Hello,

We are a toy brand and want to add a hexacopter with a small Wi-Fi camera, for beginners aged 14 and up. They will fly it in living rooms and on calm, dry days outside. Contract factories will build it, mostly by hand, and we plan on 50,000 a year. The shop price allows us an ex-works cost of 20 euros with battery, without remote control.

It ships ready built, in a carton space of 530 x 530 x 100 mm. Ready to fly it must stay under 250 g, the limit of the lightest drone class in our markets. It must use the pack that we already sell: two-cell lithium polymer, 7.4 V, 700 mAh, 50 x 30 x 13 mm, 35 g, with an XT30 plug and a three-way balance lead for our charger. Packs swell a little with age. We expect 0.14 hours of hovering on a charge, at about 30 W, and full throttle should lift at least 1.3 times the craft's weight. The only payload is the camera, about 10 g, which must stay at least 15 mm off the floor.

Beginners hit walls. A sideways push of 5 N on the outermost edge must not reach a propeller. If a propeller jams, the motors must stop before anything overheats. Radio control is at 2.4 GHz and must work over 30 m. The pilot must be able to tell nose from tail, by day and at dusk.

Owners should change the battery with bare hands, and replace propellers and whatever else breaks first with a small cross-head screwdriver. Our repair desk also wants to replace a single motor without soldering.

Please send us a proposed design.

Kind regards,
Product management

The designer's answer:

## What each rotor has to lift

At the 250 g limit the weight is 2.45 N, or 0.41 N for each of six rotors. The pack holds 7.4 V x 0.7 Ah = 5.2 Wh, so 0.14 h leaves at most 37 W. Hover power therefore decides the propeller, and the propeller decides the drive.

## Large slow propellers or small fast ones

| Option | What it gives | Verdict |
|---|---|---|
| 65 mm propellers on the motor shafts | ideal hover power goes with 1/diameter: 135/65 = 2.1 times as much | too short a flight |
| 135 mm propellers on the same brushed motors | 5.1 mN m needs 5.1/1.18 + 0.08 = 4.4 A, but even a blocked motor draws only 7.4 V/1.76 ohm = 4.2 A | can't hover |
| 135 mm on brushless motors | efficient, but needs six three-phase drivers | left out as probably dearer, not costed |
| 135 mm, brushed 8.5 x 20 motors, geared 6:1 | 0.88 A each in hover | chosen |

I estimate hover at 5,600 rpm and 5.1 mN m. With 90% in the gears, a motor gives 5.8 mN m at the propeller at a steady 1 A and 7.7 at 1.3 A. In hover it turns at 33,600 rpm and needs 7.4 x 33.6/60 + 0.88 x 1.76 = 5.7 V, so six take 5.7 x 0.88 x 6 = 30 W. Full throttle reaches 6,900 rpm; (6,900/5,600)² gives 1.5 times the hover thrust.

The shafts stand 160 mm from the centre and from each other, which leaves about 25 mm between blade tips. A 150 mm propeller with the same gaps would bring the span to about 519 mm and nearly fill the carton. With 135 mm, 28 mm is left for packing at each end. Neighbours turn opposite ways, so their torques cancel.

## One star in two shells

A centre body with six separate arms would need six more joints, each passing four leads. Two star-shaped shells make body, arms and motor pods at once and hide the wiring. They part at 52 mm above the floor. The lower wall's inner half continues as a 0.8 mm lip, and ramped tabs lead the upper shell over it.

The wall is 0.8 mm. Shells, tray, door, caps and lenses come to some 90 g, so each further 0.1 mm would add about 10 g, which the mass limit can't spare.

## Motor, gears and shaft in one holder

The motor stands shaft down beside the propeller shaft. With 9 and 54 teeth of module 0.35, the centre distance is 0.35 x 63/2 = 11.025 mm. One moulded holder carries the motor seat and both bush seats, so the mould sets that distance and not the assembly line. Full torque puts 7.7/9.45 = 0.8 N on the teeth.

Two flanged bronze bushes, 19.6 mm apart between middles, carry the 2 mm shaft. Lift passes from the wheel's hub into the lower flange; end float is 0.4 mm. Crush ribs grip the can and the bushes, because smooth bores would need closer tolerances. A motor's winding loses 0.88² x 1.76 = 1.4 W in hover, so its sleeve has windows for the propeller's wash.

## Guards that bend

Full rings would add about 2.1 g each, 13 g in all (7.9 mm² x 300 mm x 0.9 mg/mm³). A flat wall can only touch a rotor's ring within 30° of its arm, so an arc of 65.5° each way is enough against walls. Neighbouring guards end about 72 mm apart, though, and a chair leg can reach the blades there. Guards moulded on the shell would scrap the shell when one breaks; separate ones come off with three screws.

The ring stands 5.9 mm outside the blade tips, and the spokes come to about 5 mm. I estimate 0.7 mm for each newton at the outermost point, so 5 N takes up 3.5 mm.

## Pack behind, camera in front

The pack lies in a tray 11 mm behind the centre. In the middle, the tray's wall would cross the opening for the camera's plug. The offset also works against the camera: 35 g x 11 mm against 10 g x 30 mm. The bay takes a swollen pack of 51 x 31 x 14.8 mm, and foam holds a new one. A thumb latch opens the door, and the XT30 pair is parted outside the belly.

Two skids put the camera's underside 20.6 mm above the floor.

## A jammed rotor, and the leads

A blocked motor on a full pack would draw 8.4/1.76 = 4.8 A through a 2 A plug. The flight board reads a shunt for each motor, holds it under 2 A, and stops all six after 0.2 s at that limit. Full power takes 6 x 1.3 + 0.25 = 8.1 A, and about 10 A on a full pack, within the XT30's 15 A.

Each arm carries two motor leads and two light leads through notched ribs, each pair with its own plug. The board floats in four silicone grommets, which keep vibration from its gyroscope. Its 31 mm quarter-wave aerial is bent over under the plastic dome. Red lights and orange propellers mark the nose; the others are green and white.

## What 50,000 sets ask of the pieces

Six-off pieces run to 300,000 a year, so nearly everything is moulded, with openings that the two mould halves can form without slides; only the propellers need a side core.

| Piece | Material | Process | What it asks of the shape |
|---|---|---|---|
| Shells, door, caps | PP | injection moulding | even 0.8 mm shell and cap walls, draft |
| Guards, skids | PP | injection moulding | grooved sections |
| Propellers | PP | injection moulding, side core | cross hole in the hub |
| Battery tray, camera case | ABS | injection moulding | low shrinkage for fits |
| Motor holder | PA6 | injection moulding | all seats in one mould; its grip at the motor's full-throttle loss of 3 W is to be tested |
| Pinion / wheel | PA6 / acetal | injection moulding | unlike plastics run dry together |
| Propeller shaft | stainless steel 304 | cut from wire, knurled, drilled, ground | one wire diameter |
| Light lenses | PC | injection moulding | clear, tinted |
| Flight board, light strips | FR4 | etched, parts placed | flat |

Motors, bushes, connectors, switch, camera module, pack and 76 screws are bought.

## Putting together and taking apart

Gears and bushes are pressed on at the bench. Lenses, light strips, switch, door and tray go into the lower shell, then the six drives, their caps and the flight board. The camera goes under the belly. After plugging in, the upper shell closes with 18 screws from below. Skids, guards and propellers follow.

A propeller comes off with one screw. A motor is harder to reach: six propeller screws, 18 hull screws and two cap screws, but no soldering. The new motor needs a pinion pressed on first.

## Against the brief

| Target | Verdict |
|---|---|
| 530 x 530 x 100 mm | met: 474 x 429 x 84.6 mm over the guards |
| Under 250 g | missed: the piece list adds up to about 247 g, and I estimate another 2 g for the electronic parts on the boards and 1 g for the lights' leads, 250 g in all |
| 0.14 h at about 30 W | to be tested: 32 W with electronics uses 86% of the pack |
| Lift 1.3 times the weight | to be tested: 1.5 calculated at 7.4 V |
| Your pack, with swelling | met: 1.8 mm spare thickness |
| Camera 15 mm off the floor | met: 20.6 mm |
| 5 N push | to be tested: 3.5 of about 5 mm |
| Motors stop at a jam | to be tested |
| Radio over 30 m | to be tested |
| Nose from tail | to be tested: the colours show it at rest, but turning propellers blur by day; lights at dusk likewise |
| Bare-hand battery change | to be tested: about 4 N at the latch, estimated; pull on the XT30 pair not worked out |
| Screwdriver repairs, motor without soldering | met: one screw for a propeller, three for a guard, two for a skid; motor leads plug in |
| 20 euros | not costed; brushed motors, two-piece hull and six equal drives serve it, but pieces, moulds and hand work have to be priced before release |

Weak spots: at about 250 g the craft isn't under its limit. Its moulded pieces must lose some 5 g before release, as walls of 0.75 mm would give; whether these still fill the mould and survive a crash has to be worked out by trial, and a complete craft weighed. The model doesn't have these lighter pieces yet. Above about 7 N a guard reaches the blade, and if it blocks that rotor for 0.2 s, all six stop; I estimate that about 6 N upward on the ring starts to bend a spoke for good. The guards shield the outside only, not the rotors from above or below or through the gaps between guards, where a blade can cut a finger or hurt an eye. The carton and the manual must therefore warn owners to keep hands, hair and faces away until every rotor stands still. The hazard stays open even so: blade strikes have to be tested before release, and if they injure, softer blades or closed guards must follow. Motor changes are slow.

design.py (build123d, millimetres) builds the pieces and their assembly, and ends with product, the parts list, where each made piece names the folder of its shop programs. Its other words: bodies: what moves as one, the first standing still; joins: how the copies of a body hold; joints: a tree, each at 0 in the pose drawn; after: joints that move first; holds_by: the pair that keeps a setting, or hand, or load; lifted: off the floor for this move; stops: copies that meet at the end of a range; couples: gears, screws, belts and cables; cables: drawn only; order: each copy with the way it comes from, and how far; show: about six seconds of the product at work; comes_out: pulls right out; slack: loose by nature, but captive; limbs: a latch, tab or flap that bends as part of its piece; yearly: how many are made in a year; spec: the ratings, loads, sizes and flows of such a product; drives: what moves each axis; tools: tool points with their payload; balances: it walks, flies, swims or balances. Part 1 of 2:

FILE: design.py
"""Toy six-rotor camera drone: a star of two moulded shells, six geared rotors with guards, two skids and a Wi-Fi camera."""
import functools
import math

from build123d import *


# Hull and fittings are drawn at their height above the floor. Pod pieces have their shaft on z, with +x outward.
ARMS = 6
ARM_STEP = 360 / ARMS
ARM_R = 160  # centre to each shaft
DRAFT = 0.7

# Hull
SEAM = 52
WALL = 0.8  # polypropylene, which bends in a crash
RIB = 0.8
CROTCH_R = 62  # the seam between two arms
POD_R = 17
OUTLINE = [(57, 26.8, 24), (63, 22.8, 46), (72, 19.8, 64), (88, 16.4, 85), (108, 13.4, 107), (126, 11.6, 126), (138, 11.7, 138), (149, 14.9, 148)]  # seam x, y, and x where that section meets the ridge
POD_OUTLINE = [(90, -4.5), (60, -0.5), (30, 1.5), (0, 2.5)]  # angle round the pod, and where that section meets the ridge
CROWN = [(0, 23), (35, 21.8), (60, 19.2), (85, 15), (110, 11.5), (135, 10), (150, 10.5), (ARM_R, 11)]  # radius, height over the seam
KEEL = [(0, 24.5), (35, 24.5), (60, 22.5), (85, 18.5), (110, 15), (135, 13.5), (150, 14.5), (ARM_R, 15.5)]  # radius, depth under the seam
FULLNESS = [(0, 3.7), (60, 3.1), (90, 2.8), (125, 2.7), (ARM_R, 2.3)]  # of the upper sections along the ridge: 2 is an ellipse
KEEL_FULLNESS = 3
HULL_DRAFT, STATIONS = 1.5, 40
DOME_TOP, DOME_R, DOME_SHOULDER_R, DOME_ANGLE = 80.6, 130, 13, 15
BELLY = 31
FLOOR = BELLY + WALL
VENT_X, VENT_PITCH, VENT_W, VENT_Y = 83, 4.5, 1.2, (10.8, 15.4)
HOOD_TOP, HOOD_R, HOOD_LEAN, HOOD_FRONT = 69.5, 6, 12, -9.5
HOOD_WINDOW_ANGLE, HOOD_WINDOW_W, HOOD_WINDOW_TOP = 116, 4.4, 66.8
SHAFT_OPENING_R = 5.4
RIB_X = [64, 91, 116]
HULL_SCREW_X, HULL_SCREW_STEP = [72, 138.5], [9.5, 0]
HULL_SCREW_SEAT = SEAM - 1.5
LIP_H, LIP_PLAY, LIP_LEAN, TAB_H, TAB_RAMP = 0.8, 0.06, 0.06, 2.6, 20  # the stepped lap of the shells, and the tabs that lead it in

# Screws: thread, pilot, clearance, boss, well for the head
BIG, BIG_PILOT, BIG_CLEAR, BIG_BOSS, BIG_WELL = 1.7, 1.3, 1.9, 3.7, 3.7
SMALL, SMALL_PILOT, SMALL_CLEAR, SMALL_BOSS, SMALL_WELL = 1.4, 1.1, 1.6, 3.4, 3.1
CROSS, CROSS_PILOT = 1.2, 0.95

# Drive
MODULE, PINION_TEETH, GEAR_TEETH, SHIFT, BACKLASH = 0.35, 9, 54, 0.4, 0.1
RATIO = GEAR_TEETH / PINION_TEETH
MOTOR_X = -MODULE * (PINION_TEETH + GEAR_TEETH) / 2
MOTOR_D, MOTOR_L, MOTOR_SHAFT_D, MOTOR_SHAFT_L, MOTOR_Z = 8.5, 20, 1, 5, 45.6  # 8520 can, front face down
MOTOR_KNURL_D, SLEEVE_D, SLEEVE_SLIT_Z, SLEEVE_WINDOW_W, SLEEVE_WINDOW_TOP = 1.04, 10.8, 56.6, 5.4, 59.5
PRESS = 0.08  # taken up by a knurl or by crush ribs, never by a smooth bore
MOTOR_PRESS = 0.2  # the ribs still grip the can when the nylon is damp and hot
MOTOR_RIB_SHIFT = 0.05  # toward the shaft: the sleeve gives more on its slit side, and the can comes to rest on its axis
PINION_Z, PINION_W, PINION_NOSE, GEAR_CHAMFER = 40, 4.4, 0.6, 0.25
GEAR_Z, GEAR_W, GEAR_WEB, GEAR_HUB_D, GEAR_HUB_Z = 41.9, 2, 0.9, 4.2, (39.3, 44.1)
GEAR_HOLES, GEAR_HOLE_D, GEAR_HOLE_R = 6, 3.4, 5.1
SHAFT_D, JOURNAL_D, SHAFT_Z, SHAFT_L, KNURL_L, SHAFT_POINT = 2, 1.96, 40, 35, 3.8, 0.3
CROSS_Z, CROSS_HOLE, FLAT_Y, FLAT_Z = 71, 1.25, 0.65, 72.6
BUSH_D, BUSH_L, BUSH_FLANGE_D, BUSH_FLANGE = 4, 2.5, 5, 0.5
TUBE_D, TUBE_Z = 6.6, (44.8, 66.4)
HOLDER_PLATE_Z, HOLDER_PLATE, HOLDER_WEB, HOLDER_WEB_TOP = 46.4, 1.2, 0.9, 52
HOLDER_POST_R, HOLDER_POST_ANGLES, SPIGOT_D = 12.1, (0, 120, -120), 2.6
LEDGE_Z, GEAR_OPENING_R = 41.5, 10
CAP_R, CAP_BOTTOM, CAP_SEAT, CAP_PIP_D, CAP_PIP_GAP = 14.7, 37.2, 40.4, 1.8, 0.35

# Propeller
PROP_R, HUB_D, HUB_Z = 67.5, 5.2, (67.1, 80)
BLADE_ROOT, BLADE_LEAD, BLADE_TRAIL = 13, (7.2, 5.2), (11.8, 5.9)  # widest station; edges there and at the tip
BLADE = [(0, 7.5, 12.5, 79.2, 74.6, 1.2, 1.7), (BLADE_ROOT, 7.5, 12.5, 79.5, 73.6, 1.3, 1.1), (40, 6.6, 9.6, 79.3, 75.2, 1.0, 0.9),
         (PROP_R + 1, 5.6, 6.4, 79, 76.8, 0.6, 0.8)]  # radius, leading and trailing y, their heights, camber, thickness
BLADE_EDGE = 0.65
DIMPLE_D, DIMPLE = 2, 0.3
CROSS_SEAT = HUB_D / 2 - 0.2
PROP_ANGLES = [94, 98, 90, 91, 76, 84]

# Guard
GUARD_R, GUARD_T, GUARD_Z, GUARD_ARC = 73.5, 2.3, (77.8, 81.6), 65.5
CREST_TOP, CREST_ARC, BUMPER_R, BUMPER_ARC = 84.6, 11, 77, 15
GUARD_SEAT, GUARD_PLATE, GUARD_COLLAR, GUARD_RIM, GUARD_BOSS_H = 63.4, 1.2, 1.3, 2.5, 1
GUARD_SCREWS = [(13.3, 0), (11.2, 48), (11.2, -48)]  # radius, angle
SPOKE_ANGLE, SIDE_SPOKE_W, MID_SPOKE_W = 52, (7.6, 5.2), (4, 2.6)
SPOKE_DEPTHS, SPOKE_WALL = (4.4, 4, 3.2, 2), 0.8  # at the hub, the knee, the bow and the ring
KNEE, SPOKE_BOW = (66, 61.4), (70.8, 69.6)
MID_ROOT_W, MID_ROOT_END = 6.2, 23
MID_GROOVE, MID_GROOVE_W = (16.6, 56), (2.1, 1.4)  # cores the middle spoke from below

# Skid
SKID_X, SKID_KNEE_X, SKID_Y, SKID_W, SKID_H, SKID_BEND = 57.5, 51, 43, 7.6, 3.4, 4.5
SKID_SCREW_X, SKID_PEG_X, SKID_PEG_D, SKID_FOOT = 24.5, 30, 2.4, 2.4

# Lights
LENS_X, LENS_L, LENS_W, LENS_SEAT, LENS_WALL, LENS_BOTTOM = 115, 28, 8.6, 40.8, 1.05, (34.9, 37.3)
LIGHT_SCREW_X, LIGHT_PEG_X, LIGHT_PEG_D = 97.5, 131.6, 1.5
STRIP_X, STRIP_W, STRIP_T = (94.5, 134), 5.2, 0.8
STRIP_Z = LENS_SEAT + LENS_WALL
STRIP_PADS = [(104.5, 1.1), (104.5, -1.1)]
LENS_STOP_X, LENS_STOP_GAP, LENS_STOP_RISE = (128, 130.2), 0.2, 62  # its foot stands over the end wall of the lens

# Battery bay
BAY_Y, BAY_W, BAY_X, BAY_TOP = 11, 31.6, (-35.4, 36.4), 48.8
PACK_L, PACK_W, PACK_H, PACK_X, PACK_Z, PACK_PLAY = 50, 30, 13, -1.7, 33, 0.5  # the bay takes a pack 1 longer and wider, and 1.8 thicker
TRAY_W, TRAY_WALL, TRAY_DRAFT, TRAY_END, TRAY_RAIL = BAY_W + 0.6, 0.95, 0.6, 28.2, 2.9
TRAY_WINDOW_X, TRAY_WINDOW_W, STOP_RAMP, STOP_RAMP_H = (-24, 21), 17, 2, 4
ROOF_PAD, ROOF_PAD_Y, SIDE_PAD = (30, 5, 4), 11.2, (20, 8, 1.5)  # length, width, thickness
RIBBON_W, RIBBON_T, RIBBON_STUCK, RIBBON_TAIL = 12, 0.2, 12, 28
HINGE_X, HINGE_R, HINGE_PIN_D = 33, 1.75, 1.8
HINGE_Z = BELLY + HINGE_R
DOOR_END, DOOR_GAP, DOOR_TOP = -34, 0.25, BELLY + 1.1
DOOR_OPEN = 115.7  # it comes to rest on the skid's runner
LATCH_W, LATCH_T, LATCH_TOP, LATCH_GAP, LATCH_LEAN, LATCH_BARB, LATCH_PRESS, LATCH_DRAFT = 14.5, 1.8, 44.8, 2.4, 0.8, 0.8, 6.5, 2  # 4 N at the tab free it
XT_X, XT_W, XT_T, XT_PITCH, XT_PIN_D, XT_SOCKET_L, XT_PLUG_L, XT_CUP = 27.6, 10.2, 5.2, 5, 1.7, 8, 6.5, 3  # XT30
XH_X, XH_L, XH_W, XH_T, XH_PITCH = -4, 7.5, 9.8, 5.7, 2.5  # JST XH, the pack's balance plug
POWER_LEAD_D, POWER_BEND, LEAD_GRIP_X = 1.8, 5.6, 37.2  # 20 AWG in silicone
TRAY_EAR_Z, TRAY_EAR = 36.6, 1.2
TRAY_SCREWS = [(x, BAY_Y + y) for x in (-22, 22) for y in (-BAY_W / 2 - 3.6, BAY_W / 2 + 3.6)]

# Flight board and switch
BOARD_L, BOARD_W, BOARD_T, BOARD_Z = 58, 42, 1, 55
BOARD_HOLES = [(x, y) for x in (-25.5, 25.5) for y in (-14.2, 14.2)]
DAMPER_BORE, DAMPER_NECK, DAMPER_D, DAMPER_CHEEK, DAMPER_SQUEEZE, COLLAR_D = 3, 4, 6, 2, 0.2, 5
PH = dict(pitch=2, length=5.9, depth=(-2.8, 1.7), height=6, mated=8, pin=0.65, hole=0.75)  # JST PH, two ways
ZH = dict(pitch=1.5, length=4.5, depth=(-2.2, 1.3), height=4.5, mated=5.6, pin=0.5, hole=0.73)  # JST ZH, two ways
ARM_SOCKETS = [(10.2, -17, 0), (16.2, 17, 180), (3, 17, 180), (-10.2, 17, 180), (-16.2, -17, 0), (-3, -17, 0)]  # x, y, turn on the board, arm by arm
LIGHT_SOCKETS = [(x + (-6.4 if turn else 6.4), y, turn) for x, y, turn in ARM_SOCKETS]
CAMERA_SOCKET, SWITCH_SOCKET = (-25, -4.2, -90), (-25, 4.2, -90)
SMALL_SOCKETS = [CAMERA_SOCKET, SWITCH_SOCKET, *LIGHT_SOCKETS]
POWER_PADS, POWER_HOLE = [(26, 2.3), (26, -2.3)], 1.15  # plus, minus
AERIAL_PAD, AERIAL_D, AERIAL_L, AERIAL_H = (17.4, 3.4), 0.6, 31, 20
SWITCH_Y, SWITCH_Z, SWITCH_HOLES, SWITCH_TRAVEL, SWITCH_LEVER = 36, 36.4, 15, 3, 3

# Camera
CAMERA_W, CAMERA_Y, CAMERA_BOTTOM, NOSE_W, NOSE_Y = 29, (-48, -12), 20.6, 13, -53
CAMERA_AXIS_Z, CAMERA_LENS_D, CAMERA_WALL, BEZEL_D, BEZEL_H = 25.8, 7, 1.1, 9.2, 0.6
CAMERA_SCREWS = [(-9.5, -28), (9.5, -28)]
CAMERA_BOARD_Z, CAMERA_BOARD_T, CAMERA_LEAD_AT, CAMERA_PLUG_TOP = 24.2, 0.8, (-5, -18), 29.2


def polar(r, angle):
    return r * math.cos(math.radians(angle)), r * math.sin(math.radians(angle))


def slope(angle):
    return math.tan(math.radians(angle))


def post(d, z0, z1, draft=DRAFT, mode=Mode.ADD):
    """A round boss or hole at the current places: d across at z0, narrowing toward z1."""
    far = d - 2 * abs(z1 - z0) * slope(draft)
    low, high = (d, far) if z1 > z0 else (far, d)
    with Locations((0, 0, (z0 + z1) / 2)):
        if draft:
            Cone(low / 2, high / 2, abs(z1 - z0), mode=mode)
        else:
            Cylinder(d / 2, abs(z1 - z0), mode=mode)


def bore(d, z0, z1, draft=0):
    post(d, z0, z1, draft, Mode.SUBTRACT)


def pad(xs, ys, z0, z1, r=0, draft=DRAFT, mode=Mode.ADD):
    """A rectangular rib or pocket between xs and ys at z0, narrowing toward z1, with corners of radius r."""
    with BuildSketch(Plane.XY.offset(z0), mode=Mode.PRIVATE) as plan:
        with Locations((sum(xs) / 2, sum(ys) / 2)):
            if r:
                RectangleRounded(abs(xs[1] - xs[0]), abs(ys[1] - ys[0]), r)
            else:
                Rectangle(abs(xs[1] - xs[0]), abs(ys[1] - ys[0]))
    extrude(plan.sketch, amount=z1 - z0, taper=draft, mode=mode)


def pocket(xs, ys, z0, z1, r=0, draft=0):
    pad(xs, ys, z0, z1, r, draft, Mode.SUBTRACT)


def about(middle, width):
    return middle - width / 2, middle + width / 2


def on_arms(part):
    return [Rot(0, 0, ARM_STEP * k) * part for k in range(ARMS)]


# ---------------------------------------------------------------- hull

def level(rows, r):
    """The height of a smooth curve through rows (radius, height), level at both ends."""
    if r >= rows[-1][0]:
        return rows[-1][1]
    k = max((i for i, row in enumerate(rows) if row[0] <= r), default=0)
    rate = lambda i: (rows[i + 1][1] - rows[i - 1][1]) / (rows[i + 1][0] - rows[i - 1][0]) if 0 < i < len(rows) - 1 else 0
    step = rows[k + 1][0] - rows[k][0]
    t = (r - rows[k][0]) / step
    return (1 - t) ** 2 * ((1 + 2 * t) * rows[k][1] + t * step * rate(k)) + t * t * ((3 - 2 * t) * rows[k + 1][1] - (1 - t) * step * rate(k + 1))


def skin_point(row, angle, side):
    """A point of the section from the seam (angle 0) to the ridge (90), over the seam (side 1) or under it."""
    x, y, ridge = row
    n = level(FULLNESS, ridge) if side > 0 else KEEL_FULLNESS
    across, up = (abs(v) for v in polar(1, angle))
    size = (across ** n + up ** n) ** (-1 / n)
    across, up = across * size * (1 - slope(HULL_DRAFT) * up * size), up * size
    x, y = ridge + (x - ridge) * across, y * across
    return Vector(x, y, SEAM + side * up * level(CROWN if side > 0 else KEEL, math.hypot(x, y)))


@functools.cache
def flank_section(i, side, inset):
    """The skin, moved in by inset, from the seam to the ridge at station i of half an arm: from the crotch round the pod."""
    rows = [(*polar(CROTCH_R, ARM_STEP / 2), 0), *OUTLINE, *[(ARM_R + polar(POD_R, a)[0], polar(POD_R, a)[1], ARM_R + ridge) for a, ridge in POD_OUTLINE]]
    guide = Edge.make_spline(rows, [(*polar(5.2, -ARM_STEP), 25), (0, -POD_R * math.pi / 6, 0.8)], parameters=list(range(len(rows))), scale=False)
    valley, angles, points = Vector(*polar(1, ARM_STEP / 2), 0), range(0, 91, 6), []
    row, before, after = (tuple(guide @ min(max(i / STATIONS + d, 0), 1)) for d in (0, -0.001, 0.001))
    for a in angles:
        along = skin_point(after, a, side) - skin_point(before, a, side)
        over = skin_point(row, min(a + 0.1, 90), side) - skin_point(row, max(a - 0.1, 0), side)
        out = along.cross(over).normalized() * -side if (i, a) != (STATIONS, 90) else Vector(0, 0, side)
        out = Vector(out.X, 0 if a == 90 or i == STATIONS else out.Y, 0 if a == 0 else out.Z)
        if i == 0:
            out = valley * (out.dot(valley) if a < 90 else 0) + Vector(0, 0, out.Z)
        points.append(skin_point(row, a, side) - out.normalized() * inset)
    return Wire([Edge.make_spline(points, parameters=list(angles))])


def flank(side, inset):
    return Shell.make_loft([flank_section(i, side, inset) for i in range(STATIONS + 1)]).face()


def all_round(half):
    return [*on_arms(half), *on_arms(half.mirror(Plane.XZ))]


def seam_edges(face):
    return [e for e in face.edges() if abs((e @ 0.5).Z - SEAM) < 0.001]


@functools.cache
def star(side, inset=0.0):
    """Half of the hull as one solid: half an arm, mirrored and repeated."""
    skin = all_round(flank(side, inset))
    return Solid(Shell([*skin, Face(Wire([e for f in skin for e in seam_edges(f)]))])).fix()


def seam_plate(side, insets, heights):
    """A slab with the seam's outline, moved in by the first inset at its foot and by the second at its top."""
    edges = [Pos(0, 0, z - SEAM) * seam_edges(flank(side, inset))[0] for inset, z in zip(insets, heights)]
    walls = all_round(Face.make_surface_from_curves(*edges))
    ends = [Face(Wire([e for f in walls for e in f.edges() if abs((e @ 0.5).Z - z) < 0.001])) for z in heights]
    return Solid(Shell([*walls, *ends])).fix()


@functools.cache
def upper_body(inset=0.0):
    """Star, dome and the six motor hoods."""
    centre = Vector(0, DOME_TOP - DOME_R)
    shoulder = centre + Vector(polar(DOME_R - DOME_SHOULDER_R, 90 - DOME_ANGLE))
    with BuildPart() as dome:
        with BuildSketch(Plane.XZ):
            with BuildLine():
                crown = CenterArc(centre, DOME_R - inset, 90 - DOME_ANGLE, DOME_ANGLE)
                edge = CenterArc(shoulder, DOME_SHOULDER_R - inset, 5, 85 - DOME_ANGLE)
                Polyline(edge @ 0, (0, (edge @ 0).Y), crown @ 1)
            make_face()
        revolve(axis=Axis.Z)
    with BuildPart() as hood:
        depth = 13
        with Locations((ARM_R + MOTOR_X, 0)):
            post(2 * (HOOD_R - inset + depth * slope(HOOD_LEAN)), HOOD_TOP - depth, HOOD_TOP - inset, HOOD_LEAN)
        fillet(hood.edges().sort_by(Axis.Z)[-1], 1.3 - inset)
        split(bisect_by=Plane.YZ.offset(ARM_R + HOOD_FRONT + 0.3 * inset), keep=Keep.BOTTOM)
    with BuildPart() as whole:
        add([star(1, inset), dome.part, *on_arms(hood.part)])
    return whole.part


@functools.cache
def lower_body(inset=0.0):
    """Star with a flat belly and a recess for each pod cap."""
    with BuildPart() as recess:
        with BuildSketch(Plane.XY.offset(LEDGE_Z + inset)):
            with Locations((ARM_R, 0)):
                Circle(CAP_R + 0.3 + inset)
            with Locations((ARM_R - 9.5 - inset, 0)):
                Rectangle(30, 40, align=(Align.MIN, Align.CENTER))
        extrude(amount=-8, taper=-DRAFT)
    with BuildPart() as whole:
        add(star(-1, inset))
        split(bisect_by=Plane.XY.offset(BELLY + inset))
        add(on_arms(recess.part), mode=Mode.SUBTRACT)
    return whole.part


def guard_screws(x=0):
    return [(x + polar(r, a)[0], polar(r, a)[1]) for r, a in GUARD_SCREWS]


def holder_posts(x=0):
    """The first stands outboard, and its screw ties the shells together."""
    return [(x + polar(HOLDER_POST_R, a)[0], polar(HOLDER_POST_R, a)[1]) for a in HOLDER_POST_ANGLES]


def half_width(x):
    """Of an arm at the seam."""
    return level([row[:2] for row in OUTLINE], x)


def tab_reach(x):
    """How far out a tab at x may stand inside the upper shell."""
    taper = (half_width(x - 1) - half_width(x + 1)) / 2
    return half_width(x + RIB / 2) - (WALL + 0.15) * math.hypot(1, taper)


def hood_windows():
    """The core rises through the leaning sides of a hood."""
    with BuildPart() as windows:
        with Locations(*[Location((ARM_R + MOTOR_X, 0, HOOD_WINDOW_TOP), way * HOOD_WINDOW_ANGLE) * Pos(3.5, 0) for way in (1, -1)]):
            Box(3.6, HOOD_WINDOW_W, 9, align=(Align.MIN, Align.CENTER, Align.MAX))
    return windows.part


def make_upper_shell():
    with BuildPart() as stands:  # the guard stands on three bosses
        with Locations(*guard_screws(ARM_R)):
            post(SMALL_BOSS, GUARD_SEAT, SEAM + 3.5, -DRAFT)
    with BuildPart() as tie:  # comes down from the wall onto the holder's outboard post
        with Locations(holder_posts(ARM_R)[0]):
            post(SMALL_BOSS - 0.2, HOLDER_PLATE_Z + HOLDER_PLATE, GUARD_SEAT, -0.55)
    with BuildPart() as lens_stop:  # a web on the arm screw's boss keeps the light strip and its lens on their peg when a finger presses the lens
        foot = STRIP_Z + STRIP_T + LENS_STOP_GAP
        pad((LENS_STOP_X[0], HULL_SCREW_X[1]), about(0, RIB), foot, GUARD_SEAT, draft=-0.55)
        split(bisect_by=Plane((LENS_STOP_X[1], 0, foot), z_dir=(-slope(LENS_STOP_RISE), 0, 1)))
    with BuildPart() as bosses:
        add([tie.part, lens_stop.part])
        with Locations(*[(x, 0) for x in HULL_SCREW_X]):
            post(BIG_BOSS, SEAM, DOME_TOP, -DRAFT)
        with Locations(*guard_screws(ARM_R)):
            post(SMALL_BOSS - 0.3, GUARD_SEAT - 5.2, GUARD_SEAT, -DRAFT)
        for x, foot in ((HULL_SCREW_X[0], 66.5), (104, 61)):
            pad(about(x, RIB), about(0, 44), foot, DOME_TOP, draft=-DRAFT)
        for way in (1, -1):  # two fingers in the hood keep a crash from lifting the pinion out of mesh
            pad(about(ARM_R + MOTOR_X + 0.1, RIB), (way * 1.6, way * 3.3), MOTOR_Z + MOTOR_L, HOOD_TOP, draft=-DRAFT)
    with BuildPart() as feet:  # they stand out under the seam
        add([tie.part, lens_stop.part])
        split(bisect_by=Plane.XY.offset(SEAM), keep=Keep.BOTTOM)
    with BuildPart() as room:
        add(upper_body(WALL))
        add(seam_plate(1, (WALL / 2 - LIP_PLAY - LIP_LEAN, WALL / 2 - LIP_PLAY + LIP_LEAN), (SEAM - LIP_H - 0.1, SEAM + LIP_H + 0.1)))  # the rebate for the lip
        add(on_arms(bosses.part), mode=Mode.SUBTRACT)
    with BuildPart() as openings:
        with BuildSketch(Plane.XY.offset(SEAM + 4)):  # round the holder's tube, back to the hood
            with BuildLine():
                nose = CenterArc((ARM_R, 0), SHAFT_OPENING_R, -84, 168)
                Polyline(nose @ 1, (ARM_R + HOOD_FRONT - 0.4, SHAFT_OPENING_R + 0.3), (ARM_R + HOOD_FRONT - 0.4, -SHAFT_OPENING_R - 0.3), nose @ 0)
            make_face()
        extrude(amount=HOOD_TOP - SEAM, dir=(0, 0, 1))
        add(hood_windows())
        for way in (1, -1):
            for k in (-1, 0, 1):  # three vents on each flank follow the arm's taper
                x = VENT_X + k * VENT_PITCH
                shift = half_width(x) - half_width(VENT_X)
                pad(about(x, VENT_W), [way * (y + shift) for y in VENT_Y], SEAM + 1, DOME_TOP, draft=0)
        with Locations(*guard_screws(ARM_R)):
            post(SMALL_PILOT, GUARD_SEAT - 4.3, GUARD_SEAT + 1, 0)
        with Locations(holder_posts(ARM_R)[0]):
            post(SMALL_PILOT, HOLDER_PLATE_Z, SEAM + 3, 0)
        for x, step in zip(HULL_SCREW_X, HULL_SCREW_STEP):  # cored to the wall, the long core in two steps
            with Locations((x, 0)):
                post(BIG_PILOT, SEAM + step - 0.5, SEAM + level(CROWN, x) - WALL - 0.2, 0.6)
                if step:
                    post(BIG_CLEAR + 0.2, SEAM, SEAM + step, 0.6)
    with BuildPart() as shell:
        add([upper_body(), *on_arms(stands.part)])
        add(room.part, mode=Mode.SUBTRACT)
        add(on_arms(feet.part))
        add(on_arms(openings.part), mode=Mode.SUBTRACT)
    return shell.part


def skid_feet(x):
    return [(sx * x, sy * SKID_Y) for sx in (1, -1) for sy in (1, -1)]


SWITCH_SCREWS = [(x, SWITCH_Y) for x in about(0, SWITCH_HOLES)]
HOLDER_POSTS = holder_posts()


def make_lower_shell():
    with BuildPart() as inside:
        for x in RIB_X:  # a rib with a notch for the leads
            w, keel = half_width(x) - 2.6, SEAM - level(KEEL, x)
            pad(about(x, RIB), about(0, 2 * w + 6), SEAM, BELLY, draft=-0.5)
            with BuildSketch(Plane.YZ.offset(x)):
                Polygon((-w, SEAM + 1), (-w + 1.6, keel + 9), (-w / 2, keel + 3.6), (w / 2, keel + 3.6), (w - 1.6, keel + 9), (w, SEAM + 1), align=None)
            extrude(amount=2, both=True, mode=Mode.SUBTRACT)
        pocket(about(LENS_X, LENS_L), about(0, LENS_W + 0.3 + RIB), LENS_SEAT - 1, SEAM)
        with Locations(*[(x, 0) for x in HULL_SCREW_X]):
            post(BIG_WELL + 2 * WALL, SEAM, BELLY - 1, -0.6)
        pad(about(LENS_X, LENS_L + 0.3 + 2 * RIB), about(0, LENS_W + 0.3 + 2 * RIB), LENS_SEAT, BELLY, LENS_W / 2 + RIB - 0.15, -DRAFT)
        with Locations((LIGHT_SCREW_X, 0), (LIGHT_PEG_X, 0)):
            post(SMALL_BOSS + 0.4, LENS_SEAT, BELLY, -DRAFT)
        with Locations((LIGHT_PEG_X, 0)):
            post(LIGHT_PEG_D, LENS_SEAT, STRIP_Z + STRIP_T + 0.6, 0)
    with BuildPart() as tabs:  # the ribs stand higher than the lip, and their ramps lead the upper shell onto it
        for x in RIB_X:
            root, foot = half_width(x) - 2.55, tab_reach(x) + (LIP_H + 0.1) * slope(TAB_RAMP)
            with BuildSketch(Plane.YZ.offset(x)):
                Polygon((root, SEAM), (foot, SEAM), (foot - TAB_H * slope(TAB_RAMP), SEAM + TAB_H), (root + 0.05, SEAM + TAB_H), align=None)
                mirror(about=Plane.YZ)
            extrude(amount=RIB / 2 - 0.02, both=True)
    with BuildPart() as openings:
        with Locations(*[(x, 0) for x in HULL_SCREW_X]):
            post(BIG_WELL, HULL_SCREW_SEAT, BELLY - 1, -0.6)
            post(BIG_CLEAR, HULL_SCREW_SEAT - 1, SEAM + 1, 0)
        pad(about(LENS_X, LENS_L + 0.3), about(0, LENS_W + 0.3), LENS_SEAT + 0.5, BELLY, LENS_W / 2 - 0.15, -DRAFT)
        with Locations((LIGHT_SCREW_X, 0)):
            post(SMALL_PILOT, LENS_SEAT - 4, LENS_SEAT + 1, 0)
        for k in (-1, 0, 1):
            pad(about(VENT_X + k * 3, VENT_W), about(0, 11), BELLY, BELLY + 6, draft=0)
        with Locations((ARM_R, 0)):
            post(2 * GEAR_OPENING_R, LEDGE_Z - 1, LEDGE_Z + 2, 0)
            with Locations((MOTOR_X, 0)):
                post(5.4, LEDGE_Z - 0.01, LEDGE_Z + 2, 0)
            with Locations(*HOLDER_POSTS):
                post(SPIGOT_D + 0.1, LEDGE_Z - 1, LEDGE_Z + 2, 0)
    with BuildPart() as bosses:
        with Locations(*TRAY_SCREWS):
            post(SMALL_BOSS, TRAY_EAR_Z, FLOOR - 0.3, -DRAFT)
        with Locations(*SWITCH_SCREWS):
            post(BIG_BOSS, SWITCH_Z, FLOOR - 0.3, -DRAFT)
        with Locations(*CAMERA_SCREWS, *skid_feet(SKID_SCREW_X)):
            post(BIG_BOSS, BELLY + 6, FLOOR - 0.3, -DRAFT)
        with Locations(*skid_feet(SKID_PEG_X)):
            post(SKID_PEG_D + 0.1 + 2 * WALL, BELLY + 3.4, FLOOR - 0.3, -DRAFT)
    with BuildPart() as holes:
        pad((DOOR_END, BAY_X[1]), about(BAY_Y, BAY_W), BELLY - 1, FLOOR + 1, 1, 0)
        pad(about(0, SWITCH_LEVER + SWITCH_TRAVEL + 1), about(SWITCH_Y, SWITCH_LEVER + 1), BELLY - 1, FLOOR + 1, 0.5, 0)
        pad(about(CAMERA_LEAD_AT[0], 7), about(CAMERA_LEAD_AT[1], 5.4), BELLY - 1, FLOOR + 1, 1, 0)  # passes the camera's plug
        with Locations(*TRAY_SCREWS):
            post(SMALL_PILOT, FLOOR - 0.1, TRAY_EAR_Z + 1, 0)
        with Locations(*SWITCH_SCREWS):
            post(BIG_PILOT, FLOOR - 0.1, SWITCH_Z + 1, 0)
        with Locations(*CAMERA_SCREWS, *skid_feet(SKID_SCREW_X)):
            post(BIG_PILOT, BELLY - 1, BELLY + 5.1, 0)
        with Locations(*skid_feet(SKID_PEG_X)):
            post(SKID_PEG_D + 0.1, BELLY - 1, BELLY + 2.5, 0)
    with BuildPart() as room:
        add([lower_body(WALL), seam_plate(-1, (WALL, WALL - 0.02), (SEAM, SEAM + LIP_H + 0.2))])
        add([*on_arms(inside.part), bosses.part], mode=Mode.SUBTRACT)
    with BuildPart() as shell:
        add([lower_body(), seam_plate(-1, (WALL / 2, WALL / 2 + LIP_LEAN), (SEAM, SEAM + LIP_H))])  # the inner half of the wall stands past the seam as a lip
        add(room.part, mode=Mode.SUBTRACT)
        add(on_arms(tabs.part))
        add([*on_arms(openings.part), holes.part], mode=Mode.SUBTRACT)
    return shell.part


@functools.cache
def cap_body(inset=0.0):
    with BuildPart() as bowl:
        with BuildSketch(Plane.XZ):
            Polygon((0, CAP_BOTTOM + inset), (CAP_R - 1.7 - 0.7 * inset, CAP_BOTTOM + 0.6 + inset), (CAP_R - 1.1 * inset, LEDGE_Z), (0, LEDGE_Z), align=None)
            fillet(vertices().sort_by(Axis.X)[-2], 4.6 - inset)
        revolve(axis=Axis.Z)
    return bowl.part


def make_pod_cap():
    with BuildPart() as wells:
        with Locations(*HOLDER_POSTS):
            post(SMALL_WELL + 2 * WALL, LEDGE_Z, CAP_BOTTOM, -DRAFT)
        add(cap_body(WALL / 3), mode=Mode.INTERSECT)
    with BuildPart() as cap:
        add(cap_body())
        add(cap_body(WALL), mode=Mode.SUBTRACT)
        add(wells.part)
        post(CAP_PIP_D + 0.4, CAP_BOTTOM + WALL / 2, GEAR_HUB_Z[0] - CAP_PIP_GAP, 8)  # keeps the shaft up while its propeller is off
        with Locations(*HOLDER_POSTS):
            bore(SMALL_WELL, CAP_SEAT, CAP_BOTTOM - 1, -DRAFT)
            bore(SMALL_CLEAR, CAP_SEAT - 1, LEDGE_Z + 1)
        with PolarLocations(6.4, 6, 30):
            bore(4.6, CAP_BOTTOM - 1, CAP_BOTTOM + 2)
    return cap.part


# ---------------------------------------------------------------- drive

def tooth_outline(teeth, shift, addendum):
    """Involute teeth of 20 degrees, the first on +x. Backlash and roots allow 0.1 of error in the centre distance."""
    pressure, pitch_r = math.radians(20), MODULE * teeth / 2
    base, tip, root = pitch_r * math.cos(pressure), pitch_r + MODULE * (addendum + shift), pitch_r + MODULE * (shift - 1.35)
    involute = lambda a: math.tan(a) - a
    thick = MODULE * (math.pi / 2 + 2 * shift * math.tan(pressure)) - BACKLASH / 2
    half = lambda r: math.degrees(thick / (2 * pitch_r) + involute(pressure) - involute(math.acos(min(base / r, 1))))
    start, step = max(base, root), 360 / teeth
    with BuildLine() as tooth:
        for way in (-1, 1):
            ThreePointArc(*[polar(r, way * half(r)) for r in (start, (start + tip) / 2, tip)])
            if start > root:
                Line(*[polar(r, way * half(start)) for r in (root, start)])
        Line(*[polar(tip, way * half(tip)) for way in (-1, 1)])
        Line(polar(root, half(start)), polar(root, step - half(start)))
    with BuildSketch() as outline:
        make_face([edge.rotate(Axis.Z, k * step) for k in range(teeth) for edge in tooth.edges()])
    return outline.sketch


def lead_in(d, z, way, size=0.25):
    """A chamfer at the mouth of a bore that runs from z along way."""
    bore(d + 2 * size, z, z + way * size, 45)


def tooth_chamfer(tip_d, z, way, size):
    """Breaks the ends of the teeth that lie at z, so that they slide into mesh; the teeth run from there along way."""
    with BuildPart() as ring:
        with BuildSketch(Plane.XZ):
            Polygon((tip_d / 2 - size, z), (tip_d / 2 + 0.1, z), (tip_d / 2 + 0.1, z + way * (size + 0.1)), align=None)
        revolve(axis=Axis.Z)
    return ring.part


def make_main_gear():
    top = GEAR_Z + GEAR_W
    with BuildPart() as gear:
        extrude(Pos(0, 0, GEAR_Z) * tooth_outline(GEAR_TEETH, -SHIFT, 1), amount=GEAR_W)
        add(tooth_chamfer(MODULE * (GEAR_TEETH + 2 - 2 * SHIFT), top, -1, GEAR_CHAMFER), mode=Mode.SUBTRACT)
        bore(MODULE * GEAR_TEETH - 3.2, top, GEAR_Z + GEAR_WEB, 3)
        post(GEAR_HUB_D, *GEAR_HUB_Z, 0)
        with PolarLocations(GEAR_HOLE_R, GEAR_HOLES):
            bore(GEAR_HOLE_D, GEAR_Z - 1, top)
        bore(SHAFT_D - PRESS, SHAFT_Z, GEAR_HUB_Z[1])  # blind: the shaft is pressed home on its floor, which sets the end float
        lead_in(SHAFT_D - PRESS, GEAR_HUB_Z[1], -1)
    return gear.part


def make_pinion():
    with BuildPart() as pinion:
        extrude(Pos(0, 0, PINION_Z) * tooth_outline(PINION_TEETH, SHIFT, 0.8), amount=PINION_W)
        add(tooth_chamfer(MODULE * (PINION_TEETH + 1.6 + 2 * SHIFT), PINION_Z, 1, PINION_NOSE), mode=Mode.SUBTRACT)
        bore(MOTOR_KNURL_D - PRESS, MOTOR_Z - MOTOR_SHAFT_L, PINION_Z + PINION_W)  # blind: it is pressed home on the shaft's end
        lead_in(MOTOR_KNURL_D - PRESS, PINION_Z + PINION_W, -1, 0.15)
    return pinion.part


def shaft_profile(journal):
    """Radius and height: the knurled end keeps the wire's size, the rest is ground."""
    top, step = SHAFT_Z + SHAFT_L, SHAFT_Z + KNURL_L
    return [(0, SHAFT_Z), (SHAFT_D / 2 - SHAFT_POINT / 2, SHAFT_Z), (SHAFT_D / 2, SHAFT_Z + SHAFT_POINT), (SHAFT_D / 2, step), (journal / 2, step + 0.1),
            (journal / 2, top - SHAFT_POINT), (SHAFT_D / 2 - SHAFT_POINT / 2, top), (0, top)]


def make_propeller_shaft():
    with BuildPart() as shaft:
        with BuildSketch(Plane.XZ):
            Polygon(*shaft_profile(JOURNAL_D), align=None)
        revolve(axis=Axis.Z)
        with Locations(Location((0, 0, CROSS_Z), (90, 0, 0))):
            Cylinder(CROSS_HOLE / 2, 2 * SHAFT_D, mode=Mode.SUBTRACT)
        pocket(about(0, SHAFT_D), (FLAT_Y, SHAFT_D), FLAT_Z, SHAFT_Z + SHAFT_L)  # the flat turns the propeller's pilot hole onto the cross hole
    return shaft.part


def crush_ribs(d, z0, z1, count):
    """Straight ribs in a bore, with their crests on a circle of diameter d."""
    with PolarLocations(d / 2 + 0.4, count, 180 / count):
        post(0.8, z0, z1, 0)


def sleeve_windows():
    """Steel that rises beside the motor's can, so that the wash of the propeller reaches it."""
    with BuildPart() as windows:
        pad(about(MOTOR_X, SLEEVE_WINDOW_W + 0.6), about(0, SLEEVE_D + 5), TUBE_Z[0] - 1, SLEEVE_WINDOW_TOP, draft=2)
        with Locations((MOTOR_X, 0)):
            bore(MOTOR_D - 0.2, TUBE_Z[0] - 1, SLEEVE_WINDOW_TOP, -0.55)
        pocket(about(MOTOR_X, SLEEVE_D), about(0, 5), TUBE_Z[0] - 1, SLEEVE_WINDOW_TOP)
    return windows.part


def make_motor_holder():
    plate_top, motor_top, web_end = HOLDER_PLATE_Z + HOLDER_PLATE, MOTOR_Z + MOTOR_L, HOLDER_POST_R - SMALL_BOSS / 2 - 0.2
    with BuildPart() as leg:  # a strap with a web over and under it, and a post
        pad((1, web_end), about(0, HOLDER_WEB), HOLDER_PLATE_Z, HOLDER_WEB_TOP + 3, draft=0.6)
        split(bisect_by=Plane((web_end, 0, plate_top), z_dir=(HOLDER_WEB_TOP - plate_top, 0, web_end - TUBE_D / 2)), keep=Keep.BOTTOM)
        pad((1, HOLDER_POST_R), about(0, HOLDER_WEB), HOLDER_PLATE_Z, TUBE_Z[0] + 0.1, draft=0.6)
        pad((0, HOLDER_POST_R), about(0, SMALL_BOSS - 0.6), HOLDER_PLATE_Z, plate_top, draft=0)
        with Locations((HOLDER_POST_R, 0)):
            post(SMALL_BOSS + 0.2, HOLDER_PLATE_Z, plate_top, 0)
            post(SMALL_BOSS + 0.2, HOLDER_PLATE_Z, LEDGE_Z + WALL)
            post(SPIGOT_D, LEDGE_Z + WALL, LEDGE_Z + 0.1, 6)
    with BuildPart() as holder:
        add([Rot(0, 0, a) * leg.part for a in HOLDER_POST_ANGLES])
        pad((MOTOR_X, 0), about(0, 5), HOLDER_PLATE_Z, plate_top, draft=0)
        pad((MOTOR_X, 0), about(0, 1.3), plate_top, motor_top - 1, draft=0.6)
        post(TUBE_D, HOLDER_PLATE_Z, TUBE_Z[1], 0.6)
        post(TUBE_D, HOLDER_PLATE_Z, TUBE_Z[0], 0.6)
        with Locations((MOTOR_X, 0)):
            post(SLEEVE_D, HOLDER_PLATE_Z, motor_top, 0.6)
            post(SLEEVE_D, HOLDER_PLATE_Z, TUBE_Z[0], 0.6)
            bore(MOTOR_D + 0.1, MOTOR_Z, motor_top, -0.55)  # seat for an 8.5 mm can
            bore(5, TUBE_Z[0], MOTOR_Z)
        add(sleeve_windows(), mode=Mode.SUBTRACT)
        with Locations((MOTOR_X + MOTOR_RIB_SHIFT, 0)):
            crush_ribs(MOTOR_D - MOTOR_PRESS, MOTOR_Z, motor_top, 4)
        with Locations((MOTOR_X, 0)):
            lead_in(MOTOR_D - MOTOR_PRESS - 2 * MOTOR_RIB_SHIFT - 0.04, motor_top, -1, 0.4)
        pocket((MOTOR_X - MOTOR_D, MOTOR_X), about(0, 2.6), SLEEVE_SLIT_Z, motor_top, draft=-1)  # the leads come down this slit
        with Locations(HOLDER_POSTS[0]):
            bore(SMALL_CLEAR, LEDGE_Z, plate_top)
        with Locations(*HOLDER_POSTS[1:]):
            bore(SMALL_PILOT, LEDGE_Z, plate_top)
        bore(BUSH_D - 0.25, TUBE_Z[0], TUBE_Z[1], 0.6)
        for z, way in zip(TUBE_Z, (1, -1)):
            bore(BUSH_D + 0.1, z, z + way * (BUSH_L + 0.3))
            crush_ribs(BUSH_D - PRESS, z, z + way * (BUSH_L + 0.3), 6)
            lead_in(BUSH_D - PRESS, z, way)
    return holder.part


def blade_section(row, below=0):
    """A cambered section across the blade; with below, all that lies that far under its middle line."""
    x, lead, trail, z_lead, z_trail, camber, thick = row
    line = lambda edge, middle: [(x, lead, z_lead + edge), (x, (lead - trail) / 2, (z_lead + z_trail) / 2 + camber + middle), (x, -trail, z_trail + edge)]
    top = line(0, 0) if below else line(BLADE_EDGE / 2, thick / 2)
    under = line(-below, -below) if below else line(-BLADE_EDGE / 2, -thick / 2)
    return Wire([Edge.make_three_point_arc(*top), Edge.make_line(top[2], under[2]), Edge.make_three_point_arc(*under[::-1]), Edge.make_line(under[0], top[0])])


@functools.cache
def make_propeller_ccw():
    with BuildPart() as blade:
        loft([Face(blade_section(row)) for row in BLADE])
        with BuildSketch(Plane.XY.offset(HUB_Z[0])) as plan:
            Polygon((0.3, -2.2), (3, -3.4), (BLADE_ROOT, -BLADE_TRAIL[0]), (PROP_R, -BLADE_TRAIL[1]), (PROP_R, BLADE_LEAD[1]), (6, BLADE_LEAD[0]), (0.3, 2.2), align=None)
            fillet(plan.vertices().group_by(Axis.X)[-1], 2.4)
            fillet(plan.vertices().sort_by(Axis.Y)[-1], 7)
            fillet(plan.vertices().sort_by(Axis.Y)[0], 1.5)
        extrude(amount=HUB_Z[1] - HUB_Z[0] + 2, mode=Mode.INTERSECT)
    with BuildPart() as propeller:
        post(HUB_D, HUB_Z[0], HUB_Z[1], -0.6)
        fillet(propeller.edges().sort_by(Axis.Z)[-1], 0.5)
        with PolarLocations(0, 2):
            add(blade.part)
        bore(DIMPLE_D, HUB_Z[1], HUB_Z[1] - DIMPLE, 30)  # sinks the gate's scar
        bore(SHAFT_D, HUB_Z[0], SHAFT_Z + SHAFT_L)  # it stops on the shaft's end with the cross holes in line
        pad(about(0, SHAFT_D), (FLAT_Y + 0.04, SHAFT_D / 2 + 0.2), FLAT_Z + 0.2, SHAFT_Z + SHAFT_L, draft=0)
        bore(1.2, SHAFT_Z + SHAFT_L, HUB_Z[1] - 1.6, 1)
        lead_in(SHAFT_D, HUB_Z[0], 1)
        with Locations(Location((0, 0, CROSS_Z), (90, 0, 0))):  # cross screw and the seat of its head
            bore(CROSS_PILOT, -HUB_D, HUB_D)
            bore(2.6, CROSS_SEAT, HUB_D)
    return propeller.part


def make_propeller_cw():
    with BuildPart() as propeller:
        add(make_propeller_ccw().mirror(Plane.YZ))
    return propeller.part


# ---------------------------------------------------------------- guard and skid

def spoke_line(depths):
    """Radius and height along a spoke at the hub, knee, bow and ring, each its depth under the spoke's face."""
    hub, knee, bow, ring = depths
    return [(17, GUARD_SEAT + GUARD_PLATE - hub), (KNEE[0] + 0.6 * knee, KNEE[1] - knee), (SPOKE_BOW[0] + bow, SPOKE_BOW[1] - 0.3 * bow), (GUARD_R + 0.1 + ring, GUARD_Z[1] - 1.5)]


def spoke_band(near, far):
    """What lies between two rows of depths, 100 degrees each way round the shaft; it rises again over the pod."""
    a, b = spoke_line(near), spoke_line(far)
    with BuildPart() as band:
        with BuildSketch(Plane.XZ):
            with BuildLine():
                Polyline(b[1], b[0], (8, b[0][1] + 1.4), (8, a[0][1]), a[0], a[1])
                ThreePointArc(*a[1:])
                Line(a[3], b[3])
                ThreePointArc(*b[1:])
            make_face()
        revolve(axis=Axis.Z, revolution_arc=200)
    return band.part.rotate(Axis.Z, -100)


def spoke_plan(angle, widths, start, end, draft):
    foot = KNEE[1] - SPOKE_DEPTHS[1] - 2
    with BuildPart() as plan:
        with BuildSketch(Plane.XY.offset(foot)):
            with Locations(Rot(0, 0, angle)):
                Polygon((start, -widths[0] / 2), (end, -widths[1] / 2), (end, widths[1] / 2), (start, widths[0] / 2), align=None)
        extrude(amount=GUARD_Z[1] - foot, taper=draft)
    return plan.part


def ring_bar(outer, top, arc, corner):
    """A length of the guard's ring, flat underneath and rounded on top."""
    lean = (top - GUARD_Z[0]) * slope(2)
    with BuildPart() as bar:
        with BuildSketch(Plane.XZ):
            Polygon((GUARD_R, GUARD_Z[0]), (outer, GUARD_Z[0]), (outer - lean, top), (GUARD_R + lean, top), align=None)
            fillet(vertices().group_by(Axis.Y)[-1], corner)
        revolve(axis=Axis.Z, revolution_arc=2 * arc)
        with BuildSketch(Plane.XY.offset(GUARD_Z[0])):  # draft on its ends
            Polygon((0, 0), polar(3 * GUARD_R, 0.1), polar(3 * GUARD_R, arc), polar(3 * GUARD_R, 2 * arc - 0.1), align=None)
        extrude(amount=top - GUARD_Z[0], taper=8, mode=Mode.INTERSECT)
    return bar.part.rotate(Axis.Z, -arc)


def crescent(inner, outer, arc, height):
    """Round the shaft, from the guard's seat up or down."""
    with BuildSketch(Plane.XY.offset(GUARD_SEAT), mode=Mode.PRIVATE) as plan:
        Circle(outer)
        Circle(inner, mode=Mode.SUBTRACT)
        Polygon((0, 0), polar(40, -arc), (40, 0), polar(40, arc), align=None, mode=Mode.INTERSECT)
    extrude(plan.sketch, amount=height, dir=(0, 0, 1))


def make_guard():
    top, sides = GUARD_SEAT + GUARD_PLATE, (SPOKE_ANGLE, -SPOKE_ANGLE)
    with BuildPart() as channels:
        add([spoke_plan(a, [w - 2 * SPOKE_WALL for w in SIDE_SPOKE_W], 15.4, GUARD_R + 3, 0.6) for a in sides])
        add(spoke_plan(0, MID_GROOVE_W, *MID_GROOVE, 0.6))
        add(spoke_band([SPOKE_WALL] * 4, [depth + 1 for depth in SPOKE_DEPTHS]), mode=Mode.INTERSECT)
        split(bisect_by=Plane.XY.offset(GUARD_Z[0] - 1), keep=Keep.BOTTOM)
    with BuildPart() as guard:
        add([spoke_plan(0, MID_SPOKE_W, 13, GUARD_R + 3, -0.6), *[spoke_plan(a, SIDE_SPOKE_W, 13.2, GUARD_R + 3, -0.6) for a in sides]])
        add(spoke_plan(0, (MID_ROOT_W, MID_SPOKE_W[1]), 12.8, MID_ROOT_END, -0.6))  # cheeks carry the middle spoke past its socket
        add(spoke_band([0] * 4, SPOKE_DEPTHS), mode=Mode.INTERSECT)
        add(channels.part, mode=Mode.SUBTRACT)
        add(ring_bar(GUARD_R + GUARD_T, GUARD_Z[1], GUARD_ARC, 0.9))
        add(ring_bar(GUARD_R + 2, CREST_TOP, CREST_ARC, 0.6))
        add(ring_bar(BUMPER_R, GUARD_Z[0] + 2.6, BUMPER_ARC, 0.9))
        crescent(SHAFT_OPENING_R + 0.8, 14.4, 72, GUARD_PLATE)  # joins the spokes
        crescent(9.6, 14.4, 68, -GUARD_COLLAR)  # a collar and a rim under it tie the sockets together
        crescent(13.1, 14.4, 50, -GUARD_RIM)
        with Locations(*guard_screws()):
            post(SMALL_BOSS + 2, top, GUARD_SEAT - GUARD_COLLAR, 0)
            post(SMALL_WELL + 2 * SPOKE_WALL, top, top + GUARD_BOSS_H, 3)  # a rim round the screw's head
            bore(SMALL_WELL, top, top + GUARD_BOSS_H, -3)
            bore(SMALL_BOSS + 0.1, GUARD_SEAT, top - SPOKE_DEPTHS[0] - 0.1, -2)
            bore(SMALL_CLEAR, GUARD_SEAT, top)
    return guard.part


def skid_line(depth):
    """Seen from the front: foot, leg and runner, at a depth from the skid's underside (0) to its top (1)."""
    under = [(SKID_SCREW_X - 8, BELLY - SKID_FOOT), (SKID_PEG_X + 2.2, BELLY - SKID_FOOT), (SKID_KNEE_X - 7.4, 0), (SKID_X + 8, 0)]
    over = [(SKID_SCREW_X - 8, BELLY), (SKID_PEG_X + 4.8, BELLY), (SKID_KNEE_X - 5.4, SKID_H), (SKID_X + 8, SKID_H)]
    return [(a[0] + (b[0] - a[0]) * depth, a[1] + (b[1] - a[1]) * depth) for a, b in zip(under, over)]


def skid_side(low, high):
    with BuildPart() as side:
        with BuildSketch(Plane.XZ):
            with BuildLine():
                for t in (low, high):
                    FilletPolyline(*skid_line(t), radius=SKID_BEND)
                for end in (0, -1):
                    Line(skid_line(low)[end], skid_line(high)[end])
            make_face()
        extrude(amount=SKID_Y + SKID_W, both=True)
    return side.part


def skid_plan(width, start, draft):
    """Seen from above: a bowed runner that turns in to the two feet."""
    with BuildPart() as plan:
        with BuildSketch(Plane.XY.offset(-1)):
            for grow, mode in ((width / 2, Mode.ADD), (-width / 2, Mode.SUBTRACT)):
                with BuildSketch(mode=Mode.PRIVATE) as loop:
                    with BuildLine():
                        y, x = SKID_Y + grow, SKID_KNEE_X + grow
                        Polyline((x, y), (start, y), (start, -y), (x, -y))
                        ThreePointArc((x, -y), (SKID_X + grow, 0), (x, y))
                    make_face()
                    fillet(loop.vertices().group_by(Axis.X)[-1], 6 + grow)
                add(loop.sketch_local, mode=mode)
        extrude(amount=BELLY + 2, taper=draft)
    return plan.part


def make_skid():
    with BuildPart() as groove:
        add(skid_plan(SKID_W - 2.2, SKID_PEG_X + 9, -0.55))
        add(skid_side(0.33, 1.5), mode=Mode.INTERSECT)
        for y in (-22, 0, 22):  # ribs across the runner
            pocket((SKID_KNEE_X - 4, SKID_X + 8), about(y, 1.2), 0, SKID_H + 3, draft=1)
    with BuildPart() as skid:
        add(skid_plan(SKID_W, SKID_SCREW_X - 3.2, 0.55))
        add(skid_side(0, 1), mode=Mode.INTERSECT)
        add(groove.part, mode=Mode.SUBTRACT)
        with Locations((SKID_PEG_X, SKID_Y), (SKID_PEG_X, -SKID_Y)):
            post(SKID_PEG_D, BELLY, BELLY + 2.2, 1.5)
        with Locations((SKID_SCREW_X, SKID_Y), (SKID_SCREW_X, -SKID_Y)):
            bore(BIG_CLEAR, BELLY - SKID_FOOT, BELLY)
    return skid.part


# ---------------------------------------------------------------- lights, bay, camera

def lens_cup(inset):
    tilt = math.degrees(math.atan((LENS_BOTTOM[1] - LENS_BOTTOM[0]) / LENS_L))
    with BuildPart() as cup:
        pad(about(LENS_X, LENS_L - 2 * inset), about(0, LENS_W - 2 * inset), STRIP_Z, BELLY, LENS_W / 2 - 0.3 - inset, 1)
        split(bisect_by=Plane((LENS_X, 0, sum(LENS_BOTTOM) / 2 + inset), z_dir=(-slope(tilt), 0, 1)))
        fillet(cup.faces().sort_by(Axis.Z)[0].edges(), 2.2 - inset)
    return cup.part

def make_light_lens():
    with BuildPart() as lens:
        add(lens_cup(0))
        pad((LIGHT_SCREW_X - 2.4, LIGHT_PEG_X + 2.2), about(0, 5), LENS_SEAT, STRIP_Z, 2, 0)
        add(lens_cup(LENS_WALL), mode=Mode.SUBTRACT)
        with Locations((LIGHT_SCREW_X, 0), (LIGHT_PEG_X, 0)):
            bore(SMALL_CLEAR, LENS_SEAT, STRIP_Z)
    return lens.part


def make_light_strip():  # it is fitted with its parts downward
    with BuildPart() as strip:
        pad(STRIP_X, about(0, STRIP_W), 0, STRIP_T, draft=0)
        with Locations((LIGHT_SCREW_X, 0), (LIGHT_PEG_X, 0)):
            bore(SMALL_CLEAR, 0, STRIP_T)
        with Locations(*STRIP_PADS):
            bore(0.7, 0, STRIP_T)
    return strip.part


def tray_box(grow):
    with BuildPart() as box:
        pad((BAY_X[0] - grow, BAY_X[1] + 2), about(BAY_Y, TRAY_W + 2 * grow), FLOOR, BAY_TOP + grow, 0.6 + grow, TRAY_DRAFT)
    return box.part


def open_tray_end():
    """The slack of the power leads lies in the hull beyond it."""
    pocket((TRAY_END, BAY_X[1] + 5), about(BAY_Y, TRAY_W + 6), FLOOR + TRAY_RAIL, BAY_TOP + 2, draft=-1)


BOARD_POSTS = [(x, BAY_Y + y) for x, y in BOARD_HOLES]
LEAD_GRIPS = [(LEAD_GRIP_X, BAY_Y + y) for x, y in POWER_PADS]
PACK_ENDS = about(PACK_X, PACK_L)


def pack_stop(face, way, back, foot, ys):
    """A rib that holds the pack endwise, between ys. Its ramp opens toward the bay's mouth, along way."""
    with BuildPart() as stop:
        pad((face, back), ys, BAY_TOP + 0.3, foot, draft=0.55)
        split(bisect_by=Plane((face + way * STOP_RAMP, 0, foot), z_dir=(way * STOP_RAMP_H, 0, STOP_RAMP)))
    return stop.part


def make_battery_tray():
    roof, rail_end = BAY_TOP + TRAY_WALL, HINGE_X + 2.2
    with BuildPart() as tray:
        add(tray_box(TRAY_WALL))
        for x, y in TRAY_SCREWS:
            way = math.copysign(1, y - BAY_Y)
            pad(about(x, 4.6), (y + way * 2.3, y - way * 5), TRAY_EAR_Z, TRAY_EAR_Z + TRAY_EAR, 1.8, 0)
        add(tray_box(0), mode=Mode.SUBTRACT)
        open_tray_end()
        pocket((rail_end - 0.2, BAY_X[1] + 5), about(BAY_Y, TRAY_W + 6), FLOOR, roof)
        for way in (1, -1):  # bearings for the door's pins
            pad((TRAY_END - 2, rail_end), (BAY_Y + way * BAY_W / 2, BAY_Y + way * (BAY_W / 2 + 2.8)), FLOOR, FLOOR + TRAY_RAIL, draft=0)
        pocket(about(HINGE_X, HINGE_PIN_D + 0.3), about(BAY_Y, BAY_W + 8), FLOOR, HINGE_Z + HINGE_PIN_D / 2 + 0.15)
        pad((TRAY_END - 4, LEAD_GRIP_X + 2.4), about(BAY_Y, 12), BAY_TOP, roof, 1, 0)  # a tongue with two keyholes takes the pull off the power leads
        for x, y in LEAD_GRIPS:
            with Locations((x, y)):
                bore(POWER_LEAD_D, BAY_TOP, roof)
            pocket((x, x + 3), about(y, POWER_LEAD_D - 0.5), BAY_TOP, roof)
        for way in (1, -1):  # the pair at the latch end also stops the door
            add(pack_stop(PACK_ENDS[0] - PACK_PLAY, -1, BAY_X[0] - 0.3, DOOR_TOP + 0.05, about(BAY_Y + way * ROOF_PAD_Y, 1.2)))
            add(pack_stop(PACK_ENDS[1] + PACK_PLAY, 1, PACK_ENDS[1] + PACK_PLAY + STOP_RAMP + 0.6, PACK_Z + 4, (BAY_Y + way * (TRAY_W / 2 + 0.3), BAY_Y + way * (BAY_W / 2 - 2.6))))
        pocket(TRAY_WINDOW_X, about(BAY_Y, TRAY_WINDOW_W), BAY_TOP - 1, roof, 3)  # cools the pack and takes its balance plug
        with Locations(*BOARD_POSTS):  # a grommet stands on the fins; the screw stops on the post, which the board doesn't touch
            post(DAMPER_BORE + 0.1, roof, BOARD_Z + BOARD_T + DAMPER_CHEEK, 0.55)
        for x, y in BOARD_POSTS:
            for size in ((COLLAR_D, TRAY_WALL), (TRAY_WALL, COLLAR_D)):
                pad(about(x, size[0]), about(y, size[1]), roof, BOARD_Z - DAMPER_CHEEK)
        with Locations(*BOARD_POSTS):
            bore(SMALL_PILOT, BOARD_Z + BOARD_T + DAMPER_CHEEK, roof + 1)
        with Locations(*TRAY_SCREWS):
            bore(SMALL_CLEAR, TRAY_EAR_Z, TRAY_EAR_Z + TRAY_EAR)
    return tray.part


LATCH_X = DOOR_END + DOOR_GAP  # outer face of the latch's free leg
LATCH_ROOT = LATCH_X + 2 * LATCH_T + LATCH_GAP
BARB_Z, TAB_Z = FLOOR + 0.2, BELLY - 2.4


def make_battery_door():
    width, inner, crook = BAY_W - 2 * DOOR_GAP, LATCH_X + LATCH_T, LATCH_TOP - LATCH_T
    with BuildPart() as flanks:
        for z in (TAB_Z - 1, LATCH_TOP + 1):
            pad((DOOR_END - 3, LATCH_ROOT + 2), about(BAY_Y, LATCH_W), BARB_Z, z, draft=LATCH_DRAFT)
    with BuildPart() as latch:  # a hairpin spring with a barb and a tab for the thumb; its free leg leans to swing clear of the belly
        with BuildSketch(Plane.XZ.offset(-BAY_Y)) as section:
            Polygon((LATCH_X + 0.05, TAB_Z), (inner, TAB_Z), (inner + LATCH_LEAN, crook), (LATCH_ROOT - LATCH_T - 0.15, crook), (LATCH_ROOT - LATCH_T, BELLY),
                    (LATCH_ROOT, BELLY), (LATCH_ROOT - 0.15, LATCH_TOP), (LATCH_X + LATCH_LEAN, LATCH_TOP), (LATCH_X + 0.3, BARB_Z + 3), (DOOR_END - LATCH_BARB, BARB_Z + 0.5),
                    (DOOR_END - LATCH_BARB, BARB_Z), (LATCH_X, BARB_Z), align=None)
            fillet(section.vertices().group_by(Axis.Y)[-1], 2.4)
            fillet([v for v in section.vertices() if abs(v.Y - crook) < 0.01], 0.7)
        extrude(amount=LATCH_W / 2, both=True)
        add(flanks.part, mode=Mode.INTERSECT)
    with BuildPart() as door:
        pad((DOOR_END + 0.6, HINGE_X), about(BAY_Y, width), BELLY, DOOR_TOP, 0.9, 0)
        pocket((DOOR_END - 1, LATCH_ROOT), about(BAY_Y, LATCH_W + 2.4), BELLY, DOOR_TOP)
        pad((LATCH_ROOT - LATCH_T, LATCH_ROOT + 1), about(BAY_Y, LATCH_W), BELLY, DOOR_TOP, draft=0)
        add(latch.part)
        for x in (-22, -11, 0, 11, 19, XT_X):  # the pack and its plug lie on these ribs
            pad(about(x, RIB), about(BAY_Y, width - 3), DOOR_TOP, PACK_Z, draft=0)
        pocket((PACK_ENDS[0] + 1, PACK_ENDS[0] + RIBBON_TAIL + 2), about(BAY_Y, RIBBON_W + 3), DOOR_TOP, PACK_Z)  # room for the ribbon
        with Locations(Location((HINGE_X, BAY_Y, HINGE_Z), (90, 0, 0))):
            for way in (1, -1):
                post(2 * HINGE_R, way * (width / 2 - 2.6), way * width / 2, 0)
                post(HINGE_PIN_D, way * width / 2, way * (BAY_W / 2 + 2.6), 0)
        for way in (1, -1):
            pad((HINGE_X - 5, HINGE_X), (BAY_Y + way * (width / 2 - 2.6), BAY_Y + way * width / 2), BELLY, HINGE_Z, draft=0)
            pad((PACK_X - PACK_L / 2 + 2, HINGE_X - 4), (BAY_Y + way * (width / 2 - 5.5), BAY_Y + way * width / 2), DOOR_TOP, PACK_Z, draft=0)  # a rail along each edge bears a push against the skid
    return door.part
